**Kick-off memo: concrete vibrating robot**

A flatwork contractor wants to take its crews off the reinforcement while fresh slabs are compacted. It needs a mobile, radio-controlled robot that drives on the top rebar mat and vibrates the concrete from inside. We will build 50 a year for its site fleet.

**Driving**
- Bars up to 25 mm thick at 100 to 200 mm pitch; ties and chairs stand up to 120 mm above the mat.
- At least 0.7 m/s, a 15 % ramp, and a turning radius of 2.5 m at the centreline.
- The deck carries 1,500 N. Driving with that load, no ground contact may exceed 1.4 kN.

**Vibrating, from one parked position**
- Treat a 1.7 m line square to travel, with points no more than 1.1 m apart. In congested steel, work at 400 mm spacing or closer.
- Reach 1.0 m to either side of the centreline. Shift each point 250 mm fore and aft.
- Reach 1.3 m below the mat. Insert at 200 mm/s or faster, and withdraw at a settable 50 to 100 mm/s.
- Pull each vibrator with 400 N.
- 120 to 180 Hz, with at least 0.4 mm amplitude in air.

**Site**
- Closed for transport: within 2.0 m long, 1.3 m wide and 1.4 m high, and 550 kg. It is craned on four upright slings under the site's spreader frame.
- Ten hours' running a shift without returning to a charger; short stops to renew energy on the slab are acceptable. The depot's chargers are 72 V.
- Slurry splashes it all day, and it is hosed down every evening.

**Safety**
- No single fault may defeat the emergency stop.
- Where a moving part sweeps over the carriage within reach, keep the 25 mm finger gap of ISO 13854.

Processes and suppliers are open.

# The design

**Getting three vibrators through the mat**

1. **Load cases.** I count 4.7 kN of own weight (477 kg, an estimate to be weighed), 1.5 kN on the deck, and 400 N from each vibrator.

2. **Three pokers.** A 1.7 m line with gaps of at most 1.1 m needs two gaps, so three points. Bars of 25 mm at 100 mm pitch leave 75 mm; a 50 mm poker passes.

3. **Hoses, not masts.** A rigid lance for 1.3 m of depth, held 120 mm above the mat, already stands 1.42 m high, over the limit. An 18 mm hose on a reel stays low. Driving the hose between pinch rollers loses too: at a wet friction of 0.2, 400 N needs 400 / (2 × 0.2) = 1 kN of squeeze.

4. **Booms that spread.** A fixed 1.7 m crossbar breaks the 1.3 m width. Three booms stand 350 mm apart on a turret; the outer two swing out 30°, and each head slides out 300 mm. The pokers then hang 1,184 mm from their boom's pivot, the outer ones 350 + 1,184 × sin 30° = 942 mm off centre. With the middle head out by 141 mm all three lie in line. The turret slews 90° each way. Each head's guide also folds 45° each way.

5. **An interlock follows.** A stowed tip is 422 mm above the mat, below the 460 mm tyre top. With heads in, the middle poker swings at 884 mm, and at that height the corner of a steered front tyre reaches about 895 mm. So slewing waits until the heads are fully out, and so does folding, which can swing the pokers back toward the frame.

**Six wheels on loose bars**

6. **Wheel count and size.** Four wheels would average 6.2 / 4 = 1.55 kN; six average 1.03 kN. Between bars at 200 mm pitch a 460 mm tyre sinks 23 mm; a 300 mm one sinks 38 mm.

7. **Suspension.** Middle and rear wheel share a bogie that rocks 6°; the front axle rocks 5°. A 40 mm S355 cross shaft carries the bogies. Even if one bogie took everything, pokers pulling, 7.4 kN × 278 mm = 2.06 kN·m gives 327 MPa, under the 345 MPa yield of S355 at this thickness. A sideways load on the wheels and shocks would add to this, and the shaft is welded to the tub where it bends most. Its fatigue must be worked out before release, the shaft thickened if need be, and the loads tested together.

8. **Drive.** One 1.2 kW geared motor a side drives both bogie wheels through two 2:1 chains; four wheel motors would double drivers and brakes. Rated force is 154 × 2 / 0.23 = 1,340 N a side. The loaded ramp needs 920 N, plus 620 N if bars cost 10 % drag: 770 N a side. At peak, one chain alone would see 300 / 0.0326 = 9.2 kN against 30 kN strength. That puts 600 N·m on one wheel's key: 48 kN on 28 × 3 mm, or 570 MPa, past the yield of C45. The drivers' peak must be cut, or shafts and keys enlarged, and the case then tested.

9. **Steering.** Skid steering would drag tyres across the ties, so the front wheels steer. At 20° the radius is (540 + 275) / tan 20° = 2.24 m. A 200 W servo with a 256:1 gear gives 120 N·m. About 2° of steering error remains at full lock, because the tyres leave no room for better arm angles.

**Holding and pulling the hose**

10. **Slew.** A sealed slewing ring with 96 teeth meets an 18-tooth pinion. The servo's 48 N·m becomes 230 N·m after losses, or 194 N sideways at the middle poker, run out. Each outer boom turns on a cross roller bearing, pushed by a 3 kN screw actuator.

11. **Sliding head.** An 80 × 50 × 2 steel tube runs in acetal liners. Fully out, 405 N × 484 mm = 196 N·m gives 23 MPa, and 165 mm of tube stays guided. The 1 kN actuator has to beat 405 N of hose tension plus about 420 N of liner friction at 0.15, before the head's weight. That is thin, so heads move with pokers free.

12. **Reel.** Hose on the 150 mm core runs at 84 mm radius. The strain wave actuator can give 48 N·m; a slip clutch stops at 34 N·m, or 405 N. Full payout takes 3.4 of the 4.25 turns wound when the tip is at the mat. At 180°/s the hose runs at 264 mm/s.

13. **Tipping.** Three caught pokers ahead give 1,215 N × 0.644 m = 782 N·m about the front axle. The centre of mass need only lie 0.17 m behind it, and battery, bogies and cabinet all sit further back. Slewed abeam, with a front axle that rocks, this must be tested.

14. **Hose path.** Four rollers turn the hose down on a 90 mm radius, five diameters; one counts its travel. A lip wiper cleans it first. Keepers hold the turns on the core, and a light beam stops the reel if the hose sags. In the folded guide it bends at only 54 mm radius, a wear point that stays open: its bending life must be tested, and the flares widened if it falls short.

15. **Poker.** A half sleeve of 18 mm outer and 10 mm inner radius, 100 mm long, has 2.5 kg·mm of unbalance: 4 kN at 200 Hz. On a 4.4 kg poker that is about 0.57 mm. Each roller bearing takes 2 kN, for an estimated 5,000 h. Casing, cap and tip are 42CrMo4, with O-rings at the threads.

**Energy, leads and stopping**

16. **Two batteries.** A 72 V, 113 Ah pack drives the robot; a 72 V, 49 Ah pack on drawer slides feeds the pokers and swaps on the slab. A 48 V pack of 73 Ah would hold the same energy, but the depot's chargers couldn't fill it.

17. **Leads.** Power, 24 V, signals and bus rise through the slewing ring's bore. A slip ring feeds each hose, and a coiled lead follows each head.

18. **Stop.** Two buttons and the radio act on two channels. Each channel opens one contactor of each battery rail, and the brakes close. Two more in series, one per channel, cut the booms' 24 V actuators; a single one could weld.

**Making 50 a year**
- Frame, turret, bogies and boom roots: laser-cut, bent and welded S235 and S355. Holes need tool access, and bearing seats are milled after welding.
- Hoods, shells and cabinet: 5052 sheet, most bends with an inside radius equal to the sheet thickness.
- Axles, hubs, pins and poker parts: turned. Rollers and flared guides: turned acetal.
- Bought: motors, actuators, bearings, chains, wheels, batteries, controls, hose fittings.
- No piece needs its own casting or moulding tool.

**Assembly and service**
1. Weld, finish the seats, coat.
2. Fit the tub's electrics; build bogies and front axle on the bench and pin them on.
3. Raise the main battery from below; fit wheels, hoods and slewing ring.
4. Lower the turret with its wired cabinet, then the middle and outer booms.
5. Slide in the poker pack, fit pokers, thread hoses, test the stop circuit, home the axes.

Chains are reached through hatches with the bogie in place. Jack screws lift the motor to tension them.

**Check against the brief**
- Upstands of 120 mm: 146 mm under the bogie cases on top of the bars, but 123 mm where a wheel sinks between bars at 200 mm pitch. Tyre squash can use up the last 3 mm, so the cases' lower edges must be raised and the clearance tested. Bar pitch: met by the 50 mm poker.
- Speed: met, 0.80 m/s. Ramp: met on rated force; grip on wet bars to be tested. Radius: 2.24 m by geometry; tyre scrub to be tested.
- Deck load: the frame holds it; the tub's two 2 mm walls see about 27 MPa with all 6.2 kN at mid-span. Thin hoods cover most of the deck, so the load has to stand on the strips around them, some 36 mm wide at the sides; the front hood must be stiffened to bear it, and tested. 1.4 kN per contact: mean 1.03 kN, but over the front axle the load adds 0.75 kN to each front wheel. With an even 0.78 kN of own weight that is 1.53 kN, a miss: the load's place must be worked out, and the worst wheel weighed.
- Line and spacing: met, 1.88 m with 0.94 m gaps; 350 mm closed. Side reach: met, 1.18 m. Fore and aft: missed. In the 1.88 m line the middle head can draw back only 141 mm. The outer pokers slide back 260 mm, which also moves them 150 mm sideways, but go forward only by folding, about 150 mm. The slides need more stroke.
- Depth: met, 1.5 m. Insertion: drive gives 264 mm/s, but the poker's 43 N weight, about half of it lost to buoyancy in concrete, must draw the hose; to be tested. Withdrawal: within the servo's range.
- 400 N pull: missed at the poker. The reel gives 405 N, and friction at the rollers and wiper takes more than the 5 N to spare. Once that friction is measured, the clutch must be set higher, and the cross shaft checked at that setting. The actuator's 48 N·m allows 571 N, but slide and tipping loads grow with it, and three such pulls would bring the shaft's worst case to 7.9 kN × 278 mm = 2.20 kN·m, or 350 MPa, past its yield.
- Vibration: 100 to 200 Hz, met; amplitude to be tested.
- Size: met, 1.76 × 1.18 × 1.27 m with aerials. Mass: my budget was 418 kg; the pieces add up to about 477 kg. Over budget, inside 550 kg.
- Lifting: closed, the outer booms lie over the front ends of the side rails, where upright slings would foul them. So the front eyes stand on the front rail, where 350 − 180 = 170 mm is free between the booms. Midway in those gaps they stand 350 mm apart, against 630 mm at the rear; whether the site's spreader frame keeps the slings upright at both widths is to be checked. Two of the four eyes could carry the robot, 239 kg each against 1,000 kg upright; the front rail and the welds of their pads need a proof load.
- Ten hours: the main pack allows 0.81 kW on average, to be tested. One poker pack gives at most 2.35 h with all three motors at 500 W, before losses, so spares are needed. 72 V chargers: met for the main pack; the poker packs have as many cells in series, but the lead from the charger to their plug isn't in the model yet and must be added. Inverters, fuse, plugs, slip rings and poker motors are bought to suit; the pokers' insulation in wet concrete is to be tested.
- Hosing: drives are IP65, but the cabinet's inlet filter is IP54 behind a hood; to be tested. Slurry: the heads' slides have no wipers, so wear of their liners is to be tested too.
- Single-fault stop: one welded contactor is covered on both battery rails and on the 24 V of the boom actuators, each with two in series, one per channel. The coil of each battery rail's first contactor has its own lead from its channel, past the pre-charge module; with both coils wired through the module, one fault in it could hold both. The module's faults are to be tested; a brake that sticks, and a short between the two channels in their shared trunk lead, have still to be worked out.
- Finger gap: 25.7 mm over the rear hood, met there; missed under the two pins that the slew's end switches sense, which pass 9 mm above the front hood and 1.5 mm above the switches, and over the pinion guard, where the turret's floor and its openings pass at 4 mm, and under the slewing ring's teeth, which pass 4 mm above the front hood. Magnets flush in the floor, with end switches that sense them across 25 mm, must replace the pins; inductive switches would see the steel floor itself. The guard must have a lid and run round the whole ring, and a thicker slew pad must lift the floor 25 mm above that lid. Still to be worked out: how the guard stands on both front hood and pedestal, how far the switches sense a magnet set in steel, and how much higher turret and booms then stand. Gaps at booms and heads remain to be assessed.

**Not ready to build**

The model below has none of these changes yet: slew gaps, clutch setting, slide stroke, wheel keys or drive peak, front hood, case edges and the poker packs' charging lead. All of them hold up its release.

design.py (build123d, millimetres) builds the pieces and their assembly, and ends with product, the parts list, where each made piece names the folder of its shop programs. Its other words: bodies: what moves as one, the first standing still; joins: how the copies of a body hold; joints: a tree, each at 0 in the pose drawn; stops: copies that meet at the end of a range; loops: pins that close a linkage; couples: gears, screws, belts and cables; rolls: how it runs on the floor; springs: their two ends; cables: drawn only; order: each copy with the way it comes from, and how far; show: about six seconds of the product at work; along: threaded on before the wire is fixed; digs: goes into the ground; carries: the load of its use; yearly: how many are made in a year; spec: the ratings, loads, sizes and flows of such a product; drives: what moves each axis; tools: tool points with their payload. Part 1 of 6:

FILE: design.py
"""Six-wheeled concrete vibrating robot. It faces -x; z = 0 is the top of the rebar mat, and the slew axis is the z axis."""
import math
from contextlib import contextmanager

from build123d import *


# ---- Sizes ----------------------------------------------------------------------------------------------------------
PITCH = {3: 0.5, 4: 0.7, 5: 0.8, 6: 1, 8: 1.25, 10: 1.5, 18: 1.5}  # M18 is the fine thread of the hose ends
CLEAR = {3: 3.4, 4: 4.5, 5: 5.5, 6: 6.6, 8: 9, 10: 11}
LEAD_IN, TIGHT, SNUG = 0.5, 0.03, 0.02  # the chamfer at a mouth; how much smaller a pressed seat is, and a small bearing's
CLINCH_HOLE, STANDOFF_HOLE, TAPPING_PILOT = {4: 5.4, 5: 6.4, 6: 8.7}, {3: 4.2, 5: 7.1}, 3.4
GROMMET, SMALL_GROMMET, LARGE_GROMMET = (20, 28, 31), (9, 15, 17), (36, 44, 47)  # bore, hole and lips
GROMMET_HOLE, PANEL_HOLE = GROMMET[1], 12.5
LOCK_WASHER, SPACER = (10.7, 16.6, 2.5), (5.3, 8)  # bore, outside and thickness

# Wheels. Along an axle, sizes run outward from the face that the rim is bolted to.
TYRE_D, TYRE_W, TREAD_DEPTH, TREAD_BLOCKS = 460, 204, 6, 48  # 205/50-10
TREAD_BLOCK, TREAD_GROOVES, TREAD_GROOVE_W, TREAD_EDGE = 25, (-54, -18, 18, 54), 3, 204
TREAD_WAVE = [(-3, -104), (3, -58, 20), (-7, -20, 14), (7, 20, 14), (-3, 58, 20), (3, 104)]  # each cross groove runs in a wave from shoulder to shoulder
RIM_SEAT_D, RIM_LIP_D, RIM_W, RIM_PAD, SPOKES, SPOKE_W = 254, 280, 180, 14, 6, 40
STUD_CIRCLE, PILOT_D = 110, 60  # four M10
HALF_TRACK, AXLE_Z, FRONT_X = 488, TYRE_D / 2, -540
HUB_D, HUB_FLANGE, HUB_BOSS_D, HUB_BACK, HUB_NOSE = 136, 10, 40, -36, 8
AXLE_D, AXLE_SEAT_D, AXLE_WAIST_D = 30, 25, 35
WHEEL_BEARING, WHEEL_SEAT, WHEEL_FLOAT = (30, 62, 16), 62.02, 0.3  # 6206 C3: the outer rings slide in H7 seats, and the axle floats between their shoulders
AXLE_TUBE_D, AXLE_TUBE_BORE, AXLE_TUBE_MOUTH, SEAL_W = 70, 56, -27, 7
KEY = (8, 7, 36)  # DIN 6885 A
KEY_SINK, KEYWAY_TOP = 4, 15.8
END_WASHER_D, PIVOT_WASHER_D, WASHER_T, END_THREAD = 40, 56, 4, 23

# Chassis
RAIL, RAIL_WALL, RAIL_Y, RAIL_TOP = 40, 2, 315, 570
FRAME_FRONT, FRAME_REAR, DECK_T = -620, 705, 3
RAIL_Z, DECK_Z = RAIL_TOP - RAIL / 2, RAIL_TOP + DECK_T
TUB_Y, TUB_Z, TUB_T, TUB_FRONT, TUB_REAR, FRONT_WALL_T, REAR_WALL_T = 210, 305, 2, -485, 663, 3, 2
HATCHES = ((-478, -160, 196), (-138, 226, 138), (292, 645, 196))  # from, to, half width
TUB_PORTS = ((469, 505),)  # the wheel motor's lead
WALL_PORTS = ((-189, 415), (189, 415))  # leads to steering, lamps and stop button
FUSE_WINDOW, FUSE_HATCH_Z, ISOLATOR_LEADS = (300, 104), 381, (-14, 14)  # the fuses lie just behind this hatch in the rear wall, which opens at any slew
EYES = [(x, side * y) for x, y in ((-595, 175), (675, RAIL_Y)) for side in (-1, 1)]  # DIN 580 M10; the front pair stands midway between the closed booms; a spreader frame keeps the slings upright and clear of the cabinet
EYE_PAD_D, EYE_PAD_T, EYE_STEM_D, EYE_STEM_L = 26, 6, 18, 14
DECK_SCREWS = [-470 + 170 * k for k in range(7)]
RAIL_SCREWS, RAIL_SCREW_Z, RAIL_PLUG = [345 + 130 * k for k in range(3)], -8, (3, 14)  # the plug: its head, and its length in the tube
GUARD_LEG, GUARD_H, GUSSET_L, GUSSET_H, GUARD_T = 100, 90, 56, 34, 3
GUARD_SCREWS = [(-19, -20), (-19, 20)]
SKIRT_X, SKIRT_Z, SKIRT_Y, SKIRT_SCREWS = (-555, 160), 340, 295, (300, 0, -300)
HOOD_T, HOOD_FOOT, HOOD_SCREW_Y = 2, 20, 286
FRONT_HOOD = dict(front=-518, rear=-40, half=222, rise=49, side=45, ends=(45, None), screws=(-490, -350, -210, -70))
REAR_HOOD = dict(front=280, rear=600, half=239, rise=74, side=68, ends=(90, 58), screws=tuple(range(310, 581, 54)))  # 25 stay free under the turret's floor and its screws, for fingers (ISO 13854)
LAMP_Y, LAMP_Z, LAMP_LEAD_Y = 135, RAIL_Z, 105
PEDESTAL_X, PEDESTAL_Y, PEDESTAL_Z, PEDESTAL_T, RIB_T, RIB_TOP, RIB_FOOT = (-152, 240), 150, 616, 8, 4, 195, 262
PIVOT_D, PIVOT_BUSH, PIVOT_BOSS_D, PIVOT_BOSS_L = 40, (40.15, 44, 30, 52, 2), 55, 90  # bush: bore, seat, length, flange, its thickness
COLLAR_D, COLLAR_T, END_PLAY = 80, 6, 0.8
BOLSTER, BOLSTER_T, BOLSTER_BORE = [(205, -40), (205, -22, 4), (40, 32, 20)], 15, PIVOT_D + 0.05  # about the front axle's pin
INNER_BOLSTER, INNER_BOLSTER_T, PIN_REACH, PIN_TAIL_D = [(208, -38, -4), (208, -20), (34, 26, 20)], 8, 63, 25  # the pin's second seat, in the tub
PIVOT_RUN = PIVOT_BOSS_L + 2 * PIVOT_BUSH[4] + END_PLAY
PIVOT_SEAT = COLLAR_T + PIVOT_RUN

# Bogies, about their pivot
BOGIE_X, BOGIE_Z, BOGIE_HALF, BOGIE_ROCK = 275, 335, 275, 6
MOTOR_UP, TAKE_UP, MOTOR_FLOAT = 97.3, (-2, 12), 2  # with new chains of 78 links; the motor rises to take up 1.4 % of wear, and floats sideways to even the two
BOGIE_DOWN = AXLE_Z - BOGIE_Z
CASE_IN, CASE_OUT, CASE_T, CASE_RIM_T, CASE_WALL_T, CASE_COVER_T = 224, 286, 3, 2, 2, 2
CASE_WHEELS = [(-BOGIE_HALF, BOGIE_DOWN, 80), (0, -110, -60), (BOGIE_HALF, BOGIE_DOWN, 80), (0, MOTOR_UP, 80)]
WHEEL_WINDOW, CASE_COVER_D, COVER_LOBE_R, COVER_LOBES = 140, 156, 92, (35, 145, 228, 312)  # a cover behind each wheel's sprocket; all its screws lie below the tub
CHAIN_HATCH_AT, CHAIN_WINDOW, CHAIN_HATCH_D, CHAIN_HATCH_CIRCLE = (140, -52), 84, 116, 100  # a hatch on the outside over each lower run, where its slack is felt
TUBE_GUSSET, TUBE_GUSSET_T, TUBE_GUSSET_AT = (44, 28), 4, (55, -30, -115)
STOP_RIB, STOP_RIB_T, STOP_OUT = (185, 30), 6, 140
CHAIN_PITCH, CHAIN_ROLLER, CHAIN_APART, TOOTH_W, WHEEL_TEETH, MOTOR_TEETH = 12.7, 8.5, 28, 7.2, 32, 16  # sealed 428 chain to ISO 10190
SPROCKET_L, MOTOR_SPROCKET_L, CHAIN_Y, CHAIN_W, CHAIN_PLATE, TOOTH_TIP = 48, 36, 257, 22, 11.8, 3.5  # the chain's width is that over its joining link
MOTOR_PLATE, MOTOR_PLATE_T, MOTOR_NOTCH, MOTOR_FOOT = [(70, -86), (70, -56, 20), (94, 0, 20), (94, 38, 10), (50, 67, 10)], 4, 68, 22  # about the motor's axis
MOTOR_BOLTS, MOTOR_WINDOW = [(55, -58), (78, 24)], [(14, -40, 20), (30, -48, 9), (46, -48, 9), (46, 58, 9)]  # the window passes the motor's sprocket and screws
HEAVY_WASHER, WELD_NUT = (10.5, 25, 4), (17, 8)  # DIN 7349 and DIN 929, M10
JACK_X, JACK_OUT, JACK_L, JACK_PAD, JACK_PAD_T, JACK_PAD_Z = 52, 19, 70, (128, 31), 8, -42  # two M8 screws lift the motor plate by its feet
MOTOR_D, MOTOR_L, MOTOR_PILOT, MOTOR_CIRCLE, MOTOR_THREAD, MOTOR_FINS = 124, 160, 70, 104, 19, 20
MOTOR_SOCKET, MOTOR_SOCKET_Z, SERVO_SOCKETS, REEL_SOCKET, REEL_SOCKET_Z = 30, -26, (-110, -88), 45, 15  # angles and places of the leads' sockets
SPRING_Y, SPRING_D, SPRING_WIRE, SPRING_COILS, SPRING_FREE, SPRING_Z = 322, 48, 5, 8, 188, 370
SEAT_D, SEAT_T, SEAT_SPIGOT, SEAT_BORE, SADDLE_T = 56, 6, 16, 20, 6
PERCH_Y, PERCH_W, PERCH_T = 260, 48, 4  # behind the skirt a second spring balances the first: 340 N on each end, and 26 N m a degree toward level
SPRING_L = RAIL_TOP - RAIL - SEAT_T - SPRING_Z

# Front axle, about its pivot; knuckles about the kingpin at axle height
BEAM_Z, BEAM_GAP, BEAM_T, BEAM_STRIP_T, BEAM_ROCK = 345, 40, 4, 3, 5
BEAM_TOP, BEAM_BOTTOM = [(120, 40), (296, -34)], [(80, -40), (296, -146)]
KINGPIN_Y, KINGPIN_BLOCK_Z, KINGPIN_BLOCK_L = 345, 195, 120
PIN_D, PIN_BUSH = 16, (16.1, 18, 17, 24, 1)
LUG_T, KNUCKLE_T, KNUCKLE_OUT, STEER_ARM = 12, 8, 48, (-84, 34)  # the arms point outward, so that the inner wheel turns further than the outer
LUG_LOW = KINGPIN_BLOCK_Z - PIN_BUSH[4] - LUG_T - AXLE_Z
LUG_HIGH = KINGPIN_BLOCK_Z + KINGPIN_BLOCK_L + PIN_BUSH[4] + END_PLAY - AXLE_Z
KINGPIN_GRIP = LUG_HIGH + LUG_T - LUG_LOW + END_PLAY
PITMAN, PITMAN_Z, PITMAN_T, STEER_SEAT_Z, STEER_SEAT_Y, STEER_SEAT_W, STEER = 82, 48, 20, 81, 70, 86, 20
CLAMP_X, CLAMP_TAIL, CLAMP_Y, CLAMP_SLIT = 22, 32, 18, 2  # the pitman's jaws squeeze the keyed shaft
ROD_END, BALL_W, BALL_SPACER = (29, 10.5), 14, (10.2, 14, 3)  # ISO 12240-4 series K, size 10
LINK_PIN_D, LINK_PIN_GRIP, EYE_BORE, FORK_GAP, FORK_T = 10, 22.8, 10.1, 14, 4
STOP_Y, STOP_POST, STOP_TOP, OUTRIGGER_T = 268, 20, 425, 4
OUTRIGGER = [(140, RAIL_TOP), (150, 470, 20), (252, 398, 6), (284, 398, 6), (284, 432, 10), (196, 496, 20), (193, 535, 6), (RAIL_Y - RAIL / 2, 535), (RAIL_Y - RAIL / 2, RAIL_TOP)]
SERVO_D, SERVO_L, SERVO_FLANGE, SERVO_HOLES, SERVO_PILOT, SERVO_SHAFT, SERVO_COLLAR, SERVO_SHAFT_L = 72, 120, 84, 68, 50, 20, 12, 36
SERVO_FLANGE_T, SERVO_KEY, SERVO_KEYWAY_TOP = 14, 6, 12.8

# Slewing ring and turret; turret heights from the underside of its floor
RING_H, RING_STEP, RING_BORE, RING_RACE, RING_CIRCLES = 56, 10, 120, 200, (150, 240)
SEAT_DEPTH, PILOT_PLAY, SLEW_PAD = 2, 0.05, (184, 272, 4)  # the bearings' seats and pilots are cut after welding; the pad: bore, outside, thickness
MODULE, RING_TEETH, PINION_TEETH, PINION_W, BACKLASH, SLEW = 3, 96, 18, 26, 0.25, 90
PINION_X = MODULE * (RING_TEETH + PINION_TEETH) / 2
SWITCH_R, SWITCH_ANGLE, SWITCH_GAP, DOG_D, DOG_L, PINION_GUARD = 165, 40, 1.5, 16, 45, (145, 217, 48)
TURRET_Z, TURRET_X, TURRET_Y, FLOOR_T, TURRET_T = PEDESTAL_Z + RING_H + SLEW_PAD[2], 120, 250, 5, 4
FLOOR_BAR, FLOOR_BAR_L, BAR_GAP, TAIL_T = 15, 247, 2, 6  # tails, kerbs and two bars beside the cabinet carry it from above, so the floor is smooth underneath
KERB = (25, 92, 15)
TURRET_DECK_Z, TURRET_DECK_T, TURRET_RIM_Z, TURRET_BEAM_Z = 210, 6, 226, 32
ARCH = [(TURRET_Y + 14, FLOOR_T + 30), (330, 150, 260), (436, TURRET_DECK_Z - 8)]
ARCH_WINDOWS = [[(292, 196, 5), (376, 196, 4), (322, 158, 5)], [(270, 172, 4), (301, 146, 5), (270, 98, 4)]]
TURN_RING = (55, 85, 120, 65, 105)  # RU85: bore, race, outside, inner and outer bolt circle
RING_PAD, RING_LAND, RING_SPIGOT, PAD_BORE = (130, 4), (80, 1), 3, 49
TURN_RING_H, TURN_RING_SINK, SPREAD, SPREAD_LEVER, SPREAD_ANCHOR, SPREAD_Z = 15, 5.4, 30, 88, (48, 142), 166
CRANK_PIN_D, LEAD_WINDOW, TRIM_L = 25, (440, 34, 168), 220  # the window: width, height and middle

# Booms, about the foot of the reel's upright centre line; +y is the side of the jib
BOOM_PITCH, BOOM_Z, BOOM_Y, BOOM_TOP, BOOM_NOSE, BOOM_X = 350, 906, 90, 264, -690, 120
SHELL_T, SHELL_R, SHELL_EDGE, SHELL_STEP_X, SHELL_KNEE, SHELL_LIP = 2, 24, 94, -275, 88, 39
BASE_T, CHEEK_T, CHEEK_TOP, END_T, NOSE_T = 6, 4, 234, 2, 3
CHEEK_Y = BOOM_Y - SHELL_T - CHEEK_T
CHEEK_WINDOWS = [[(102, 20, 4), (102, 84, 4), (84, 46, 60), (48, 20, 4)]]
JIB = [(-BOOM_X, 90), (-200, 90, 20), (-282, -9, 30), (-541, -9, 4), (-541, -61, 10), (-128, -171, 6), (-128, BASE_T)]
CRADLE_X, CRADLE_Y, CRADLE_DEPTH, CRADLE_T = (-535, -290), 52, 42, 4
CRADLE_WINDOWS = ((-490, 44), (-412.5, 80), (-335, 44))  # middle, length
CHANNEL_X, CHANNEL_Y, CHANNEL_Z, CHANNEL_TOP, CHANNEL_T = (-700, -300), 60, -9, 64, 3
CHANNEL_BOLTS, RIB_HOLES = (190, 36), [(-22, -24), (42, -26)]
GUIDE_SCREWS, GUIDE_ROWS = [-665 + 82.5 * k for k in range(5)], (7, 49)
SLIDE_W, SLIDE_H, SLIDE_WALL, SLIDE_Z, SLIDE_REAR, SLIDE_PLAY, REACH = 80, 50, 2, 27, -235, 0.5, 300
LINER_Y, LINER_TOP = 30, 60
SHELL_SCREWS, COVER_SCREWS, SIGHT_SLOT = [(-102, 108), (102, 108)], [(-30, 219), (30, 219)], (32, 13, 3, (0, 219))
REEL_Z, REEL_CORE_D, REEL_CORE_L, REEL_D, REEL_Y, REEL_T, WEB_Y, WEB_T = 127, 150, 128, 224, 60, 2, 8, 4
KEEPER_R, KEEPER_W, KEEPER_Y, KEEPER_T = 97, 88, -13, 1.5  # two keepers lie 4 over the turns, between the flanges and beside the lug, so that the reel pushes the hose out
KEEPER_ARC, KEEPER_TAIL, KEEPER_FOOT, KEEPER_FOOT_T, TOP_KEEPER_X, TOP_KEEPER_END = (155, 385), 8, (58, 84, BASE_T, 70), 3, -30, 38
SLACK_AT, SLACK_ARM_Y, SLACK_ARM_W = (-250, 155), 78, 30  # its beam crosses the boom 35 under the taut hose, and stops the reel when that sags
BASE_DRAIN, BASE_DRAINS, CHANNEL_DRAINS, DRAIN_W, CRADLE_DRAIN = (38, 42), (178, 90), ((-575, 90), (-412.5, 150)), 50, (150, 70)  # wash water leaves by these windows; middle and length
WINCH_D, WINCH_FLANGE_D, WINCH_FLANGE_T, WINCH_CIRCLE, WINCH_SCREWS, WINCH_OUT_CIRCLE, WINCH_BACK = 100, 130, 8, 116, 8, 56, 40
WINCH_FLAT, WINCH_SOCKETS, WINCH_SOCKET_Z, LEAD_NOTCH = 22, (-6, 6), -32, (26, 78)  # its plugs lie under the drive cover; the cheek's notch: width and radius
CLUTCH_D, CLUTCH_T, CLUTCH_CIRCLE, CLUTCH_SINK = 98, 18, 80, 12
HOSE_LUG, HOSE_LUG_OUT, HOSE_LUG_T, HOSE_LUG_Y, CORE_HOLE_ANGLE = 26, 16, 10, 46, -60
TAIL_D, TAIL_STEM, TAIL_GROOVE, TAIL_L = 19.5, 16, 13, 30  # the hose's inner end and its plug pass wiper, rollers and nose
WASH_HATCH, HATCH_SCREWS = (124, 130), [(0, -76), (0, 76)]
GATE_HOLES = [(43 * k, 15) for k in (-1, 0, 1)]
COVER_D, COVER_H, COVER_T, COVER_R = 164, 46, 2, 4
SLIP_RING_D, SLIP_RING_L, SLIP_RING_HOLES, SLIP_STUB, SLIP_DOGS, SLIP_DISC = 56, 64, 36, 24, 32, 66
HOSE_D, HOSE_Z, CAGE_L, CAGE_W, CAGE_H, CAGE_T = 18, 169, 48, 76, 60, 3
CAGE_ROLLER_D, CAGE_ROLLERS = 18, [(BOOM_NOSE - x, y) for x in (11, 31) for y in (-19, 19)]
CAGE_PIN_D, HOSE_PORT_D, HOSE_PORT_UP, FORK_ROLLER, FORK_NOTCH, FORK_SCREWS = 6, 34, 8, (15, -5), -24, [(-12, -37), (12, -37)]  # port and fork, about the middle of the cage
NOSE_PORT, NOSE_LAMP_Z, SIGN, SIGN_AT, PLAQUE_T = (-60, 114), 226, (514, 126), (-369, 160), 1.5
NOSE_BOSS_D, NOSE_BOSS_AT = 28, (-63, 82)
REACH_Z, REACH_ANCHOR, BRIDGE_L = 84, -322, 44

# Heads and guides, about the guide's pivot
HEAD_X, HEAD_Z, HEAD_Y, HEAD_T, HEAD_FRONT, HEAD_BACK = -790, -14, 57, 3, -151, 30
HEAD_SIDE = [(HEAD_FRONT, 14), (-60, 14, 10), (-22, -24, 26), (HEAD_BACK, -12, 26), (HEAD_BACK, 126), (-25, 130, 60), (-73, 138, 60), (-130, 149, 22), (HEAD_FRONT, 118)]
HEAD_WALL_Z, BUMPER_OUT, BUMPER_POSTS, BUMPER_POST_D = (14, 118), 34, [(-19, -25), (-19, 25)], 16
PINCH_AT, HEAD_ROLLER_D, PINCH_WAIST, ROLLER_BODY, ROLLER_AXLE_D, ROLLER_PLAY = (-125, 124), 44, 32, 26, 12, 0.5  # it only keeps a slack hose on the bow
FLARE_R, FLARE_H = 45, 32  # trumpet and fairlead flare through 45 degrees: when the guide folds, the hose bends on them at three diameters' radius
TRUMPET_BORE, TRUMPET_Z, TRUMPET_SCREWS, TRUMPET_THREAD = 22, 2, (17, 26), 8.5  # it hangs under the wiper
WIPER_Z, WIPER_PLATE, WIPER_TAB, WIPER_LIP, TAB_PLAY = 42, 38, 14, (17.8, 5), 0.4  # the lip's bore and length: it wipes the hose before bow, counter and reel
BOW_AT, BOW_R, BOW_ANGLES, COUNTER_ANGLE = (-18, 54), 90, (107, 129, 177), 153  # four rollers carry the hose on an arc of five diameters' radius
BOW_ROLLER_D, COUNTER_D, BOW_GROOVE, BOW_Y = 22, 36, 4, CAGE_H / 2 - HEAD_T
BOW_PLATE = [(-29, 116, 6), (-31, 133, 6), (-78, 133, 30), (-121, 84, 40), (-140, 32, 10), (-140, 13, 4), (-86, 13, 6)]
BOW_POSTS, HEAD_SCREWS, HEAD_HOLES, HEAD_SLOT = [(-78, 107), (-52, 108), (-131, 24)], [(-143, 97), (13, 86)], [(-36, 108), (-33, 96)], ((-133, 98), (-127, 101), 4)
STUD_RING, STUDS, REACH_PIN_X = 26, 4, 53  # the counter gives a pulse for each 22 mm of hose
GUIDE_Y, GUIDE_T, GUIDE_HUB_D, GUIDE_HUB_Y, FOLD = 52, 3, 28, 55.5, (-45, 45)
GUIDE_SIDE = [(-127, -284, 3), (-71, -284, 3), (-40, -214, 80), (14, -122, 100), (35, -70, 80), (38, -24, 30), (12, 24, 20), (-30, 10, 20), (-7, -28, 20), (-7, -50, 30), (-24, -84, 40), (-73, -122, 20), (-92, -192, 100)]
GUIDE_WINDOWS = [((17, -48), (13, -68), 16), ((0, -95), (-4, -105), 18), ((-20, -126), (-24, -132), 22), ((-46, -162), (-60, -187), 18), ((-80, -238), (-84, -248), 20)]
GUIDE_ROLLERS, GUIDE_ROLLER_D, GUIDE_GROOVE = [(-57, -135), (-56, -213)], 24, 2.5
GUIDE_BRACE, GUIDE_BRACE_X = [(42, -60), (GUIDE_Y, -60), (GUIDE_Y, -52), (6, -22, 4)], 5
HOSE_X, MOUTH_Z, MOUTH_BORE, MOUTH_X, MOUTH_LIP, MOUTH_SLOT = -94, -281, 80, (-144, -66), 24, (36, 12)  # the hose leaves the folded guide through the slot, or at the open back
FAIRLEAD, FAIRLEAD_FLATS, FAIRLEAD_SCREWS, FAIRLEAD_THREAD = (56, 102), 88, (36, 85), 11  # bore and outside
SWITCH_BAR_X, SWITCH_BAR_Z, SWITCH_Z = -4, (-96, -62), -86
CRANK, CRANK_LEAN, CRANK_Y = 40, 10, -15
FOLD_ANCHOR, CLEVIS_BLOCK = (190, 42), (55, 40, 44)
ACTUATOR_CLOSED, SHORT_STROKE, LONG_CLOSED, ACTUATOR_EYE_T = 165, 60, REACH_ANCHOR - HEAD_X - REACH_PIN_X, 13

# Pokers, down from the top of the hose end
POKER_D, POKER_L, POKER_DEPTH, POKER_THREAD, POKER_PITCH = 50, 450, 1500, 44, 1.5
POKER_TOP = POKER_L + 2
CAP_L, CASING_L, SPIGOT_L, RELIEF_D, RELIEF_W, SEAL_BORE, SEAL_BORE_L = 115, 288, 15, 41.6, 3.15, 44.8, 4  # the 2 mm O-rings are squeezed by a fifth
FERRULE_D, FERRULE_L, HOSE_SOCKET, HOSE_BORE, HOSE_END_L = 24, 26, 18, 10, 46  # the cores are potted in the swaged hose end, and lie slack below it
HOSE_THREAD, HOSE_THREAD_L, HOSE_RELIEF_D, CONE_D, CONE_L, UNION_NUT = 18, 11, 15.7, 14.3, 5.4, (22, 3, 17)  # 24 degree cone ISO 8434-1 12L; its nut: across flats, from and to
STATOR, STATOR_SEAT, CHAMBER_D, CHAMBER_L, THREAD_BORE_L = (25.4, 42, 84), 108, 37.5, 129, 19
STATOR_LID, POKER_PLUG = 14, (16, 10)  # the potted end of the winding, and the socket on its axis
POKER_BEARING, SHAFT_FLOAT = (17, 40, 16), 0.5  # NJ 2203 C4, ribs inward: the shaft floats on the rollers. 2 kN on each gives 5000 h
SHAFT_D, JOURNAL_D, ROTOR_SEAT_D, ROTOR_L = 19.98, 17.01, 15.01, 80
ECCENTRIC_D, ECCENTRIC_L, ECCENTRIC_HUB, RUN_OUT, CROSS_PIN_D = 36, 100, (28, 13), 1, 5
CAP_HOLLOW, TIP_HOLLOW, SPANNER, SPANNER_FROM = (34, 40), (30, 42), 46, 3  # diameter and depth; the tip holds 10 ml of oil for the bearings

# Cabinet, about the middle of its front bottom edge
CABINET_X, CABINET_L, CABINET_Y, CABINET_H, CABINET_T, CABINET_LIP = 345, 275, 325, 412, 2, 24
CABINET_BOLTS = [(x, y) for x in (22, 235) for y in (-290, 290)]
DOOR_SCREWS = [(y, z) for y in (-290, 0, 290) for z in (14, CABINET_H - 14)]
CABINET_PORTS = {name: (-5 + 28 * k, 22) for k, name in enumerate(("near", "middle", "far", "trunk"))}
PORT_LEADS, PORT_PITCH, ENTRY_AT, ENTRY_WINDOW, ENTRY, ENTRY_HOLES = (9, 8, 9, 5), 14, (37, 22), (114, 25), (148, 38, 14), 132
GLAND_AT, GLAND_THREAD, PACK_LEAD_D = (-150, 32), 25, 14
POST_Y, POST_Z, POST_T, POST_WINDOWS = (-323, -245), (20, 197), 3, ((-312, -280, 150, 178), (-306, -255, 89, 125))
PACK_X, PACK_Z, PACK_Y, PACK_PLAY, PACK_COLLAR = (36, 234), (66, 378), (-380, -53), 3, 15
RUNNER_L, RUNNER_H, RUNNER_T, RUNNER_RAIL_H, RUNNER_Z = 250, 45, 12.7, 25, 150  # drawer slides; they lie below the middle, so that the pack goes in only one way up
RUNNER_SPACE = RUNNER_T + 0.4  # the slides float in a side space of 12.7 to 13.5
RUNNER_Y, RUNNER_SCREWS = CABINET_T - CABINET_Y + RUNNER_L / 2, [(-100, 0), (100, 0)]
PLUG_AT, LATCH_AT, LATCH_HOLES, AERIALS = (-358, 104), (-270, 214), 36, [(185, -115), (185, 115)]
BACKPLATE_Y, BACKPLATE_Z, BACKPLATE_T, BACKPLATE_OFF = (-38, 312), (44, 384), 2, 10
BACKPLATE_SCREWS = [(y, z) for y in (-26, 300) for z in (56, 372)]
BOARD, BOARD_HOLES, BOARD_OFF, BOARDS = (100, 72, 1.6), (90, 62), 8, [(27 + 110 * k, 262) for k in range(3)]
FAN_AT, FILTER_AT, FAN, FAN_HOLES, VENT_HOOD = (140, 300), (90, 110), 80, 71.5, (100, 110, 30)
DOOR_SEAL, DOOR_GAP = (20, 3), 2  # foam, squeezed by a third
DOOR_PLAY, HINGE_X, HINGE_Z, HINGE_H, HINGE_T, HINGE_SCREWS = 3, 251, (70, 340), 50, 4, (14, 30)

# Bought electrical units: length, width
UNITS = {"Wheel driver": (170, 110, 60), "Converter": (140, 70, 40), "Contactor": (76, 50, 66), "Fuse holder": (90, 36, 34), "Inverter": (150, 70, 120),
         "Controller": (140, 60, 45), "Safety relay": (66, 44, 90), "Radio": (60, 50, 30), "Touch screen": (204, 146, 30), "Sounder": (64, 64, 50),
         "Stop button": (68, 40, 42), "Front lamp": (150, 40, 34), "Boom lamp": (124, 22, 20), "Home switch": (40, 50, 30),
         "Distributor": (130, 80, 44), "Junction box": (100, 60, 30), "Splitter": (70, 24, 24), "Pack fuse": (90, 36, 34), "Small fuse": (60, 24, 28),
         "Key switch": (56, 44, 30), "Charge socket": (90, 64, 34), "Bus hub": (100, 40, 26), "Fuse box": (90, 50, 36), "Boom contactor": (60, 40, 45),
         "Isolator": (90, 64, 40), "Pre-charge": (60, 34, 30), "Slack switch": (40, 50, 30)}
PLUGGED = ("Wheel driver", "Converter", "Inverter", "Controller", "Safety relay", "Contactor", "Fuse holder", "Radio", "Distributor", "Junction box", "Splitter", "Pack fuse", "Small fuse",
           "Bus hub", "Fuse box", "Boom contactor", "Pre-charge")
UNIT_HOLE_INSET, UNIT_THREAD, SOCKET = 10, 11, 12
TUB_UNITS = [("Wheel driver", 390, -138, 0), ("Wheel driver", 390, 138, 0), ("Distributor", 372, -32, 0), ("Bus hub", 357, 48, 0), ("Contactor", 530, -150, 0), ("Contactor", 530, -45, 0),
             ("Pre-charge", 530, -97, 0), ("Converter", 525, 60, 90), ("Junction box", 535, 164, 0), ("Fuse holder", 618, -105, 90), ("Small fuse", 618, -15, 90), ("Fuse box", 618, 80, 90)]
REAR_UNITS = [("Isolator", -130, 492), ("Key switch", -20, 492), ("Charge socket", 90, 492)]
PLATE_UNITS = [*[("Inverter", 22 + 80 * k, 132, 90) for k in range(3)], ("Contactor", 248, 88, 90), ("Pack fuse", 288, 176, 90), ("Boom contactor", 243, 172, 90), ("Pre-charge", 292, 96, 90),
               ("Controller", 62, 340, 0), ("Safety relay", 178, 340, 0), ("Radio", 252, 340, 0)]
DOOR_UNITS = [("Touch screen", 90, 280, 0), ("Stop button", 245, 320, 0), ("Sounder", 245, 235, 0)]
DOOR_CLIP, WALL_CLIP, LOOP_Z, CLIP_REACH, LOOM_D = (220, 170), (241, 250), 70, 15, 12  # the door's leads hang in a loop between two clips at the hinge side
AERIAL_PORT = (212, 394)  # in the partition
SIDE_UNITS = [("Fuse box", 195, 205, 0), ("Fuse box", 195, 135, 0), ("Bus hub", 208, 300, 90), ("Contactor", 188, 70, 0), ("Boom contactor", 60, 247, 0)]
DISTRIBUTOR_AT, JUNCTION_AT, SPLITTER_Z, LEAD_CLIP_X = (175, 165), (-170, 54), 84, -640  # in the cabinet, on the jib, in the head, under the channel
SPLITTER_INLET = (-14, 14)  # the coiled lead's socket in its upper side
BATTERY, BATTERY_X, BATTERY_POLES, POLE_Z = (470, 340, 200), -135, (-150, -40, 150, 65), 130  # low enough to come out under the tub on a pallet truck
BATTERY_FLANGE, BATTERY_BOLTS = (494, 404, 3), [(105 * k, y) for k in range(-2, 3) for y in (-190, 190)]


# ---- Sketch and feature helpers -------------------------------------------------------------------------------------
def polar(r, angle, at=(0, 0)):
    return at[0] + r * math.cos(math.radians(angle)), at[1] + r * math.sin(math.radians(angle))


def bolt_circle(d, count, start=0, at=(0, 0)):
    return [polar(d / 2, start + 360 * k / count, at) for k in range(count)]


def corners(length, width, at=(0, 0)):
    return [(at[0] + a * length / 2, at[1] + b * width / 2) for a in (-1, 1) for b in (-1, 1)]


def turned(point, angle):
    return polar(math.hypot(*point), math.degrees(math.atan2(point[1], point[0])) + angle)


def mirrored(points):
    return [(-p[0], *p[1:]) for p in reversed(points)]


def symmetric(points):
    return [*points, *mirrored(points)]


def facing_up(edges):
    face = Face(Wire(edges))
    return face if face.normal_at().Z > 0 else -face


def figure(points):
    """A face through corners (u, v), or (u, v, size): a radius, or a chamfer if it is negative."""
    edges, ends = [], []
    for before, corner, after in zip([points[-1], *points], points, [*points[1:], points[0]]):
        p, size = Vector(*corner[:2]), corner[2] if len(corner) > 2 else 0
        back, on = (Vector(*before[:2]) - p).normalized(), (Vector(*after[:2]) - p).normalized()
        half = math.radians(back.get_angle(on)) / 2
        run = size / math.tan(half) if size > 0 else -size
        ends.append((p + back * run, p + on * run))
        if size > 0:
            edges.append(Edge.make_three_point_arc(ends[-1][0], p + (back + on).normalized() * (size / math.sin(half) - size), ends[-1][1]))
        elif size < 0:
            edges.append(Edge.make_line(*ends[-1]))
    return facing_up(edges + [Edge.make_line(a[1], b[0]) for a, b in zip(ends, ends[1:] + ends[:1]) if (a[1] - b[0]).length > 1e-6])


def panel(u0, u1, v0, v1, r=0):
    return figure([(u0, v0, r), (u1, v0, r), (u1, v1, r), (u0, v1, r)])


def centred(length, width, r=0, at=(0, 0)):
    return panel(at[0] - length / 2, at[0] + length / 2, at[1] - width / 2, at[1] + width / 2, r)


def disc(d, at=(0, 0)):
    return Face(Wire.make_circle(d / 2, Plane((*at, 0))))


def hexagon(across_flats):
    return figure(bolt_circle(across_flats / math.cos(math.pi / 6), 6))


def tangent(a, b):
    """The angle of the outward normal of a band that runs anticlockwise from wheel a to wheel b, each (u, v, radius)."""
    return math.degrees(math.atan2(b[1] - a[1], b[0] - a[0]) - math.acos((a[2] - b[2]) / math.dist(a[:2], b[:2])))


def band(wheels, grow=0):
    """What a band encloses that runs anticlockwise round wheels (u, v, radius); a wheel of negative radius presses in from outside."""
    wheels = [(u, v, r + grow) for u, v, r in wheels]
    edges = []
    for before, wheel, after in zip([wheels[-1], *wheels], wheels, [*wheels[1:], wheels[0]]):
        come, leave = tangent(before, wheel), tangent(wheel, after)
        wrap = (leave - come) % 360 if wheel[2] > 0 else -((come - leave) % 360)
        edges.append(Edge.make_three_point_arc(*(polar(wheel[2], come + wrap * f, wheel) for f in (0, 0.5, 1))))
        edges.append(Edge.make_line(polar(wheel[2], leave, wheel), polar(after[2], leave, after)))
    return facing_up(edges)


def slot(a, b, width):
    return band([(*a, width / 2), (*b, width / 2)])


def arc_slot(radius, start, end, width, at=(0, 0)):
    middle, arcs = (start + end) / 2, []
    for r in (radius - width / 2, radius + width / 2):
        arcs.append(Edge.make_three_point_arc(polar(r, start, at), polar(r, middle, at), polar(r, end, at)))
    for angle, way in ((start, -90), (end, 90)):
        tip = polar(width / 2, angle + math.copysign(1, end - start) * way, polar(radius, angle, at))
        arcs.append(Edge.make_three_point_arc(polar(radius - width / 2, angle, at), tip, polar(radius + width / 2, angle, at)))
    return facing_up(arcs)


def folded(points, t):
    """The section of a folded sheet: points are the corners of one face, with the inside radius (t if left out); the metal lies to their left."""
    ways = [(Vector(*b[:2]) - Vector(*a[:2])).normalized() for a, b in zip(points, points[1:])]
    near, far = [], []
    for k, p in enumerate(points):
        come, leave = ways[max(k - 1, 0)], ways[min(k, len(ways) - 1)]
        shift = Vector(-come.Y - leave.Y, come.X + leave.X) * (t / (1 + come.dot(leave)))
        r, turn = p[2] if len(p) > 2 else t, come.cross(leave).Z
        radii = (0, 0) if abs(turn) < 1e-9 else (r + t, r) if turn > 0 else (r, r + t)
        near.append((p[0], p[1], radii[0]))
        far.append((p[0] + shift.X, p[1] + shift.Y, radii[1]))
    return figure(near + far[::-1])


def flange(sheet, start, end, angle, t, outline):
    """Bends a flange on to the edge start-end of a sheet that lies on the plane 'sheet', to the right of that edge; a positive angle folds up.
    outline is drawn from the end of the bend: u outward, v along the edge. Gives the flange's own plane."""
    a, b = sheet.from_local_coords((*start, 0)), sheet.from_local_coords((*end, 0))
    along = (b - a).normalized()
    edge = Plane(a, x_dir=along.cross(sheet.z_dir), z_dir=sheet.z_dir)
    axis = Axis(a + sheet.z_dir * (2 * t if angle > 0 else -t), along * -math.copysign(1, angle))
    revolve(Face(Wire.make_polygon([a, b, b + sheet.z_dir * t, a + sheet.z_dir * t])), axis, abs(angle))
    swing = Axis((0, 0, 0), axis.direction)
    bent = Plane(axis.position + (a - axis.position).rotate(swing, abs(angle)), x_dir=edge.x_dir.rotate(swing, abs(angle)), z_dir=edge.z_dir.rotate(swing, abs(angle)))
    extrude(bent * outline, t, dir=bent.z_dir)
    return bent


def grow(face, start, end, plane=Plane.XY, mode=Mode.ADD):
    """Extrudes a face, or several, between two heights over a plane."""
    extrude([plane.offset(start) * f for f in (face if isinstance(face, list) else [face])], end - start, dir=plane.z_dir, mode=mode)


def cut(faces, plane=Plane.XY, start=-2000, end=2000):
    grow(faces, start, end, plane, Mode.SUBTRACT)


def pierce(d, spots=((0, 0),), plane=Plane.XY, start=-2000, end=2000):
    cut([disc(d, spot) for spot in spots], plane, start, end)


def spin(points, mode=Mode.ADD):
    """Revolves a half section (radius, z) about the z axis."""
    revolve(Plane.XZ * figure(points), Axis.Z, mode=mode)


def tap(m, depth, at, way):
    """A blind tapped hole from 'at' along 'way': the thread, three pitches of tap drill, and its point."""
    core, drilled = (m - PITCH[m]) / 2, depth + 3 * PITCH[m]
    bore = Plane(at, z_dir=way)
    section = figure([(0, 0), (m / 2, 0), (m / 2, depth), (core, depth), (core, drilled), (0, drilled + 0.6 * core)])
    revolve(Plane(at, x_dir=bore.x_dir, z_dir=-bore.y_dir) * section, Axis(at, way), mode=Mode.SUBTRACT)


def recess(d, mouth, floor):
    """A bearing's seat on the z axis, with its lead-in."""
    lead_in = math.copysign(LEAD_IN, floor - mouth)
    spin([(0, mouth), (d / 2 + LEAD_IN, mouth), (d / 2, mouth + lead_in), (d / 2, floor), (0, floor)], Mode.SUBTRACT)


def gear(teeth, backlash):
    """An involute wheel of the slew's module with a tooth on +x."""
    pitch = MODULE * teeth / 2
    base, root, tip = pitch * math.cos(math.radians(20)), pitch - 1.25 * MODULE, pitch + MODULE
    involute = lambda r: math.sqrt(max((r / base) ** 2 - 1, 0)) - math.acos(min(base / r, 1))
    half = lambda r: math.degrees((math.pi * MODULE / 2 - backlash) / (2 * pitch) + involute(pitch) - involute(r))
    start, edges = max(base, root), []
    radii = (start, (start + tip) / 2, tip)
    for k in range(teeth):
        middle, following = 360 * k / teeth, 360 * (k + 1) / teeth
        for side in (-1, 1):
            edges.append(Edge.make_three_point_arc(*(polar(r, middle + side * half(r)) for r in radii)))
            if start > root:
                edges.append(Edge.make_line(polar(root, middle + side * half(start)), polar(start, middle + side * half(start))))
        edges.append(Edge.make_three_point_arc(*(polar(tip, middle + side * half(tip)) for side in (-1, 0, 1))))
        edges.append(Edge.make_three_point_arc(polar(root, middle + half(start)), polar(root, (middle + following) / 2), polar(root, following - half(start))))
    return facing_up(edges)


X, Y, Z = Vector(1, 0, 0), Vector(0, 1, 0), Vector(0, 0, 1)
SIDE = Plane.XZ  # u = x, v = z; heights run toward -y
END = Plane.YZ  # u = y, v = z; heights run toward +x


def unit_holes(name, at=(0, 0), angle=0):
    return [polar(side * (UNITS[name][0] / 2 - UNIT_HOLE_INSET), angle, at) for side in (-1, 1)]


# ---- Chassis --------------------------------------------------------------------------------------------------------
def box_tube(width, height, wall, length):
    grow(centred(width, height, 2 * wall), -length / 2, length / 2, END)
    cut(centred(width - 2 * wall, height - 2 * wall, wall), END)


def make_side_rail():
    with BuildPart() as rail:
        box_tube(RAIL, RAIL, RAIL_WALL, FRAME_REAR - FRAME_FRONT)
        pierce(TAPPING_PILOT, [(sum(SKIRT_X) / 2 + x - (FRAME_FRONT + FRAME_REAR) / 2, 0) for x in SKIRT_SCREWS], end=0)
        pierce(TAPPING_PILOT, [(x - (FRAME_FRONT + FRAME_REAR) / 2, 0) for x in DECK_SCREWS], start=0)
        pierce(EYE_STEM_D + 0.5, [(x - (FRAME_FRONT + FRAME_REAR) / 2, 0) for x, _ in EYES[2:3]], start=0)
        pierce(TAPPING_PILOT, [(x - (FRAME_FRONT + FRAME_REAR) / 2, RAIL_SCREW_Z) for x in RAIL_SCREWS], SIDE)
    return rail.part


def make_front_rail():
    with BuildPart() as rail:
        box_tube(RAIL, RAIL, RAIL_WALL, 2 * RAIL_Y - RAIL)
        spots = [*unit_holes("Front lamp", (-LAMP_Y, 0)), *unit_holes("Front lamp", (LAMP_Y, 0)), *unit_holes("Stop button")]
        pierce(CLEAR[5], spots, SIDE)
        pierce(12, spots, SIDE, start=0)  # for the screws' heads and the key
        pierce(SMALL_GROMMET[1], [(-LAMP_LEAD_Y, 0), (LAMP_LEAD_Y, 0)], SIDE)
        pierce(EYE_STEM_D + 0.5, [(y, FRAME_FRONT + RAIL / 2 - x) for x, y in EYES[:2]], start=0)
    return rail.part


def make_rear_rail():
    with BuildPart() as rail:
        box_tube(RAIL, RAIL, RAIL_WALL, 2 * RAIL_Y - RAIL)
    return rail.part


def hood_screws(hood):
    return [(x, side * HOOD_SCREW_Y) for x in hood["screws"] for side in (-1, 1)]


def deck_screws():
    return [(x, side * RAIL_Y) for x in DECK_SCREWS for side in (-1, 1)]


def make_deck():
    with BuildPart() as deck:
        grow(panel(FRAME_FRONT + 8, FRAME_REAR - 8, -RAIL_Y - 13, RAIL_Y + 13, 6), 0, DECK_T)
        cut([panel(x0, x1, -half, half, 8) for x0, x1, half in HATCHES])
        pierce(EYE_STEM_D + 0.5, EYES)
        pierce(CLEAR[4], deck_screws())
        pierce(CLINCH_HOLE[5], hood_screws(FRONT_HOOD) + hood_screws(REAR_HOOD))
    return deck.part


def make_eye_pad():
    with BuildPart() as pad:
        spin([(5, -EYE_STEM_L), (EYE_STEM_D / 2, -EYE_STEM_L, -LEAD_IN), (EYE_STEM_D / 2, 0), (EYE_PAD_D / 2, 0), (EYE_PAD_D / 2, EYE_PAD_T, -LEAD_IN), (5, EYE_PAD_T)])
    return pad.part


def battery_bolts():
    return [(BATTERY_X + x, y) for x, y in BATTERY_BOLTS]


def make_tub():
    with BuildPart() as tub:
        grow(folded([(-TUB_Y, RAIL_TOP), (-TUB_Y, TUB_Z), (TUB_Y, TUB_Z), (TUB_Y, RAIL_TOP)], TUB_T), TUB_FRONT, TUB_REAR, END)
        pierce(PIVOT_D + 0.3, [(BOGIE_X, BOGIE_Z)], SIDE)
        pierce(GROMMET_HOLE, TUB_PORTS, SIDE)
        cut(centred(BATTERY[0] + 4, BATTERY[1] + 4, 14, (BATTERY_X, 0)))  # the battery's flange closes it
        pierce(CLINCH_HOLE[6], battery_bolts())
        pierce(CLEAR[5], [spot for name, x, y, angle in TUB_UNITS for spot in unit_holes(name, (x, y), angle)])
        pierce(8, [(PINION_X, 0)])  # drain
    return tub.part


def tub_wall():
    return figure([(-TUB_Y - 5, RAIL_TOP), (-TUB_Y - 5, TUB_Z - 5, 8), (TUB_Y + 5, TUB_Z - 5, 8), (TUB_Y + 5, RAIL_TOP)])


def make_front_wall():
    with BuildPart() as wall:
        grow(tub_wall(), 0, FRONT_WALL_T)
        pierce(PIVOT_D + 1, [(0, BEAM_Z)])
        pierce(GROMMET_HOLE, WALL_PORTS)
    return wall.part


FUSE_HATCH = [size + 2 * DOOR_SEAL[0] for size in FUSE_WINDOW]
FUSE_HATCH_SCREWS = [(k * (FUSE_WINDOW[0] + DOOR_SEAL[0]) / 2, up * (FUSE_WINDOW[1] + DOOR_SEAL[0]) / 2) for k in (-1, 0, 1) for up in (-1, 1)]


def make_rear_wall():
    with BuildPart() as wall:
        grow(tub_wall(), 0, REAR_WALL_T)
        pierce(CLEAR[5], [spot for name, y, z in REAR_UNITS for spot in unit_holes(name, (y, z))])
        cut([slot(*((y + across, z) for across in ISOLATOR_LEADS), 18) if name == "Isolator" else disc(18, (y, z)) for name, y, z in REAR_UNITS])
        cut(centred(*FUSE_WINDOW, 10, (0, FUSE_HATCH_Z)))
        pierce(CLINCH_HOLE[5], [(y, FUSE_HATCH_Z + z) for y, z in FUSE_HATCH_SCREWS])
    return wall.part


def make_fuse_hatch():
    with BuildPart() as hatch:
        grow(centred(*FUSE_HATCH, 4), 0, HOOD_T)
        pierce(CLEAR[5], FUSE_HATCH_SCREWS)
    return hatch.part


def make_corner_guard():
    with BuildPart() as guard:
        grow(folded([(-GUARD_LEG, 0), (0, 0), (0, GUARD_LEG)], GUARD_T), -GUARD_H / 2, GUARD_H / 2)
        pierce(5, GUARD_SCREWS, SIDE)
    return guard.part


def make_corner_gusset():
    with BuildPart() as gusset:
        grow(figure([(0, 0), (0, -GUSSET_H, 4), (GUSSET_L, -GUSSET_H, 4), (GUSSET_L - 14, 0)]), 0, GUARD_T)
    return gusset.part


def make_cross_shaft():
    with BuildPart() as shaft:
        half = TUB_Y + PIVOT_SEAT
        grow(disc(PIVOT_D), -half, half)
        for side in (-1, 1):
            tap(10, END_THREAD, (0, 0, side * half), (0, 0, -side))
    return shaft.part


def make_beam_pin():
    with BuildPart() as pin:
        r, head, length, end = PIVOT_D / 2, PIVOT_WASHER_D / 2 - 1, BOLSTER_T + PIVOT_RUN, 0.5 - PIN_REACH - INNER_BOLSTER_T
        spin([(0, end), (PIN_TAIL_D / 2, end, -LEAD_IN), (PIN_TAIL_D / 2, -PIN_REACH), (r, -PIN_REACH, -1), (r, length), (head, length), (head, length + WASHER_T, -1), (0, length + WASHER_T)])
        tap(10, END_THREAD, (0, 0, end), (0, 0, 1))
    return pin.part


def make_bolster():
    with BuildPart() as bolster:
        grow(figure(symmetric(BOLSTER)), 0, BOLSTER_T)
        pierce(BOLSTER_BORE)
    return bolster.part


def make_inner_bolster():
    with BuildPart() as bolster:
        grow(figure(symmetric(INNER_BOLSTER)), 0, INNER_BOLSTER_T)
        pierce(PIN_TAIL_D + PILOT_PLAY)
    return bolster.part


def make_collar():
    with BuildPart() as collar:
        grow(centred(COLLAR_D, COLLAR_D - 26, 12), 0, COLLAR_T)
        pierce(PIVOT_D + 0.4)
    return collar.part


def make_stop_rib():
    with BuildPart() as rib:
        length, height = STOP_RIB
        grow(figure([(0, 0), (length, 0), (length, 6, 3), (height, height, 20), (0, height, 3)]), -STOP_RIB_T / 2, STOP_RIB_T / 2)
    return rib.part


def make_outrigger():
    with BuildPart() as cheek:
        grow(figure(OUTRIGGER), 0, OUTRIGGER_T)
        pierce(10, unit_holes("Front lamp", (LAMP_Y, LAMP_Z))[1:])  # for the key of the lamp's outer screw
    return cheek.part


def stop_post_foot():
    """The height at which the beam's shoulder meets the post's inner edge at the end of its rock."""
    (y0, z0), (y1, z1) = (turned(p, BEAM_ROCK) for p in BEAM_TOP)
    return BEAM_Z + z0 + (z1 - z0) * (STOP_Y - STOP_POST / 2 - y0) / (y1 - y0)


def make_stop_post():
    with BuildPart() as post:
        grow(centred(STOP_POST, STOP_POST), 0, round(STOP_TOP - stop_post_foot()))
    return post.part


SLEW_SWITCHES = [polar(SWITCH_R, side * SWITCH_ANGLE) for side in (-1, 1)]

def make_pedestal_plate():
    with BuildPart() as plate:
        grow(panel(*PEDESTAL_X, -PEDESTAL_Y, PEDESTAL_Y, 6), 0, PEDESTAL_T + SEAT_DEPTH)
        recess(RING_RACE + PILOT_PLAY, PEDESTAL_T + SEAT_DEPTH, PEDESTAL_T)
        pierce(RING_BORE - 10)
        pierce(8, bolt_circle(RING_CIRCLES[0], 6))
        pierce(SERVO_PILOT + PILOT_PLAY, [(PINION_X, 0)])
        pierce(6, corners(SERVO_HOLES, SERVO_HOLES, (PINION_X, 0)))
        pierce(PANEL_HOLE, SLEW_SWITCHES)
    return plate.part


def make_pinion_guard():
    with BuildPart() as guard:
        front, rear, half = PINION_GUARD
        grow(folded([(front, -half), (rear, -half), (rear, half), (front, half)], END_T), 0, RING_H - SEAT_DEPTH)
    return guard.part


RIB_H = PEDESTAL_Z - PEDESTAL_T - DECK_Z


def make_cross_rib():
    with BuildPart() as rib:
        grow(figure(symmetric([(RIB_FOOT, 0), (RIB_FOOT, 5, 3), (RIB_TOP, RIB_H, 10)])), 0, RIB_T)
    return rib.part


def make_long_rib():
    with BuildPart() as rib:
        grow(panel(PEDESTAL_X[0] + 6 + RIB_T, PEDESTAL_X[1] - 6 - RIB_T, 0, RIB_H), 0, RIB_T)
    return rib.part


def hood(front, rear, half, rise, side, ends, screws):
    """A hipped hood that stands on z = 0: its top, two sloping sides with feet, and an end flange wherever 'ends' gives a slope."""
    t, top = HOOD_T, Plane.XY.offset(rise - HOOD_T)
    sin, cos, tan = (lambda a, f=f: f(math.radians(a)) for f in (math.sin, math.cos, math.tan))
    grow(panel(front, rear, -half, half), 0, t, top)
    slope = (rise - t - 3 * t * (1 - cos(side))) / sin(side)
    spread = [slope * sin(side) / tan(a) if a else 0 for a in ends]
    for start, end, (first, last) in (((front, -half), (rear, -half), spread), ((rear, half), (front, half), spread[::-1])):
        length = rear - front
        wall = flange(top, start, end, -side, t, figure([(0, 0), (slope, -first), (slope, length + last), (0, length)]))
        flange(wall, (slope, -first), (slope, length + last), side, t, panel(0, HOOD_FOOT, 0, first + length + last))
    for (start, end), angle in zip((((front, half), (front, -half)), ((rear, -half), (rear, half))), ends):
        if angle:
            drop = (rise - t - t * (1 - cos(angle)) - 0.5) / sin(angle)
            wide = drop * sin(angle) / tan(side)
            flange(top, start, end, -angle, t, figure([(0, 0), (drop, -wide), (drop, 2 * half + wide), (0, 2 * half)]))
    pierce(CLEAR[5], hood_screws(dict(screws=screws)))


def make_front_hood():
    with BuildPart() as cover:
        hood(**FRONT_HOOD)
        pierce(RING_RACE + 8)
    return cover.part


def make_rear_hood():
    with BuildPart() as cover:
        hood(**REAR_HOOD)
    return cover.part


def make_skirt():
    with BuildPart() as skirt:
        half = (SKIRT_X[1] - SKIRT_X[0]) / 2
        grow(folded([(RAIL - 6, 0), (0, 0), (0, SKIRT_Z - RAIL_TOP + RAIL)], HOOD_T), -half, half, END)
        pierce(CLEAR[4], [(x, RAIL_Y - SKIRT_Y) for x in SKIRT_SCREWS])
    return skirt.part


# ---- Wheel ends and bogies ------------------------------------------------------------------------------------------
OUTER_BEARING = HUB_BACK - WHEEL_BEARING[2]
BOGIE_TUBE_END, KNUCKLE_TUBE_END = CASE_OUT - HALF_TRACK, KINGPIN_Y + KNUCKLE_OUT - HALF_TRACK
HUB_KEY, SPROCKET_KEY = (HUB_BACK + HUB_NOSE) / 2, BOGIE_TUBE_END - SPROCKET_L / 2
AXLES = [(end * BOGIE_HALF, BOGIE_DOWN) for end in (-1, 1)]
CASE_SCREWS = [polar(COVER_LOBE_R, angle, at) for at in AXLES for angle in COVER_LOBES]
CHAIN_HATCHES = symmetric([CHAIN_HATCH_AT])
CHAIN_HATCH_SCREWS = [spot for at in CHAIN_HATCHES for spot in bolt_circle(CHAIN_HATCH_CIRCLE, 3, 30, at)]
PLATE_BOLTS = [(x, MOTOR_UP + z) for x, z in symmetric(MOTOR_BOLTS)]
PERCH_TOP = RAIL_TOP - 2 * SEAT_T - SPRING_L


def bearing_tube(back):
    outside, seat, bore, shoulder = AXLE_TUBE_D / 2, WHEEL_SEAT / 2, AXLE_TUBE_BORE / 2, back + WHEEL_BEARING[2] + WHEEL_FLOAT
    return [(outside, back), (outside, AXLE_TUBE_MOUTH), (seat, AXLE_TUBE_MOUTH, -1), (seat, OUTER_BEARING), (bore, OUTER_BEARING), (bore, shoulder), (seat, shoulder), (seat, back, -1)]


def make_axle_tube():
    with BuildPart() as tube:
        spin(bearing_tube(BOGIE_TUBE_END))
    return tube.part


def make_knuckle_tube():
    with BuildPart() as tube:
        spin(bearing_tube(KNUCKLE_TUBE_END))
    return tube.part


def axle(back, tail, keys):
    """An axle whose inner bearing ends at 'back'; 'tail' is the half section from the axis to that bearing's seat."""
    nose, seat, journal, waist = HUB_NOSE - 1, AXLE_SEAT_D / 2 - 0.01, AXLE_D / 2 + 0.005, AXLE_WAIST_D / 2
    spin([*tail, (journal, back + 1, -LEAD_IN), (journal, back + WHEEL_BEARING[2]), (waist, back + WHEEL_BEARING[2]), (waist, OUTER_BEARING), (journal, OUTER_BEARING),
          (journal, HUB_BACK - 1, -LEAD_IN), (seat, HUB_BACK - 1), (seat, nose, -1), (0, nose)])
    tap(10, END_THREAD, (0, 0, nose), (0, 0, -1))
    tap(10, END_THREAD, (0, 0, tail[0][1]), (0, 0, 1))
    run = (KEY[2] - KEY[0]) / 2
    cut([slot((0, z - run), (0, z + run), KEY[0]) for z in keys], END, AXLE_SEAT_D / 2 - KEY_SINK, AXLE_SEAT_D)


def make_drive_axle():
    with BuildPart() as shaft:
        end, seat = BOGIE_TUBE_END - SPROCKET_L + 1, AXLE_SEAT_D / 2 - 0.01
        axle(BOGIE_TUBE_END, [(0, end), (seat, end, -1), (seat, BOGIE_TUBE_END + 1)], (HUB_KEY, SPROCKET_KEY))
    return shaft.part


def make_stub_axle():
    with BuildPart() as shaft:
        axle(KNUCKLE_TUBE_END, [(0, KNUCKLE_TUBE_END + 1)], (HUB_KEY,))
    return shaft.part


def make_hub():
    with BuildPart() as hub:
        bore, pilot = AXLE_SEAT_D / 2, PILOT_D / 2 - 0.05
        spin([(bore, HUB_BACK, -LEAD_IN), (HUB_BOSS_D / 2, HUB_BACK, -1), (HUB_BOSS_D / 2, -HUB_FLANGE, 2), (HUB_D / 2, -HUB_FLANGE, -LEAD_IN), (HUB_D / 2, 0, -LEAD_IN),
              (pilot, 0), (pilot, HUB_NOSE, -1), (bore, HUB_NOSE, -LEAD_IN)])
        cut(panel(0, KEYWAY_TOP, -KEY[0] / 2, KEY[0] / 2))
        pierce(10, bolt_circle(STUD_CIRCLE, 4, 45))
    return hub.part


def make_end_washer():
    with BuildPart() as washer:
        grow(disc(END_WASHER_D), 0, WASHER_T)
        pierce(CLEAR[10])
    return washer.part


def make_pivot_washer():
    with BuildPart() as washer:
        grow(disc(PIVOT_WASHER_D), 0, WASHER_T)
        pierce(CLEAR[10])
    return washer.part


def make_pivot_boss():
    with BuildPart() as boss:
        bore = PIVOT_BUSH[1] / 2
        spin([(bore, 0, -LEAD_IN), (PIVOT_BOSS_D / 2, 0), (PIVOT_BOSS_D / 2, PIVOT_BOSS_L), (bore, PIVOT_BOSS_L, -LEAD_IN)])
    return boss.part


def make_case_plate():
    with BuildPart() as plate:
        grow(band(CASE_WHEELS, 4), 0, CASE_T)
        pierce(AXLE_TUBE_D + 0.4, AXLES)
        pierce(PIVOT_BOSS_D + 0.4)
        cut(Pos(0, MOTOR_UP) * figure(symmetric(MOTOR_WINDOW)))
        pierce(CLEAR[10], PLATE_BOLTS)
        pierce(CHAIN_WINDOW, CHAIN_HATCHES)
        pierce(CLINCH_HOLE[5], CHAIN_HATCH_SCREWS)
    return plate.part


def make_case_rim():
    with BuildPart() as rim:
        grow(band(CASE_WHEELS), 0, CASE_OUT - CASE_IN)
        cut(band(CASE_WHEELS, -CASE_RIM_T))
        normal = tangent(*CASE_WHEELS[1:3])
        seam = polar(-60, normal + 90, polar(CASE_WHEELS[2][2], normal, CASE_WHEELS[2]))
        cut(slot(polar(5, normal, seam), polar(-5, normal, seam), 0.6))
    return rim.part
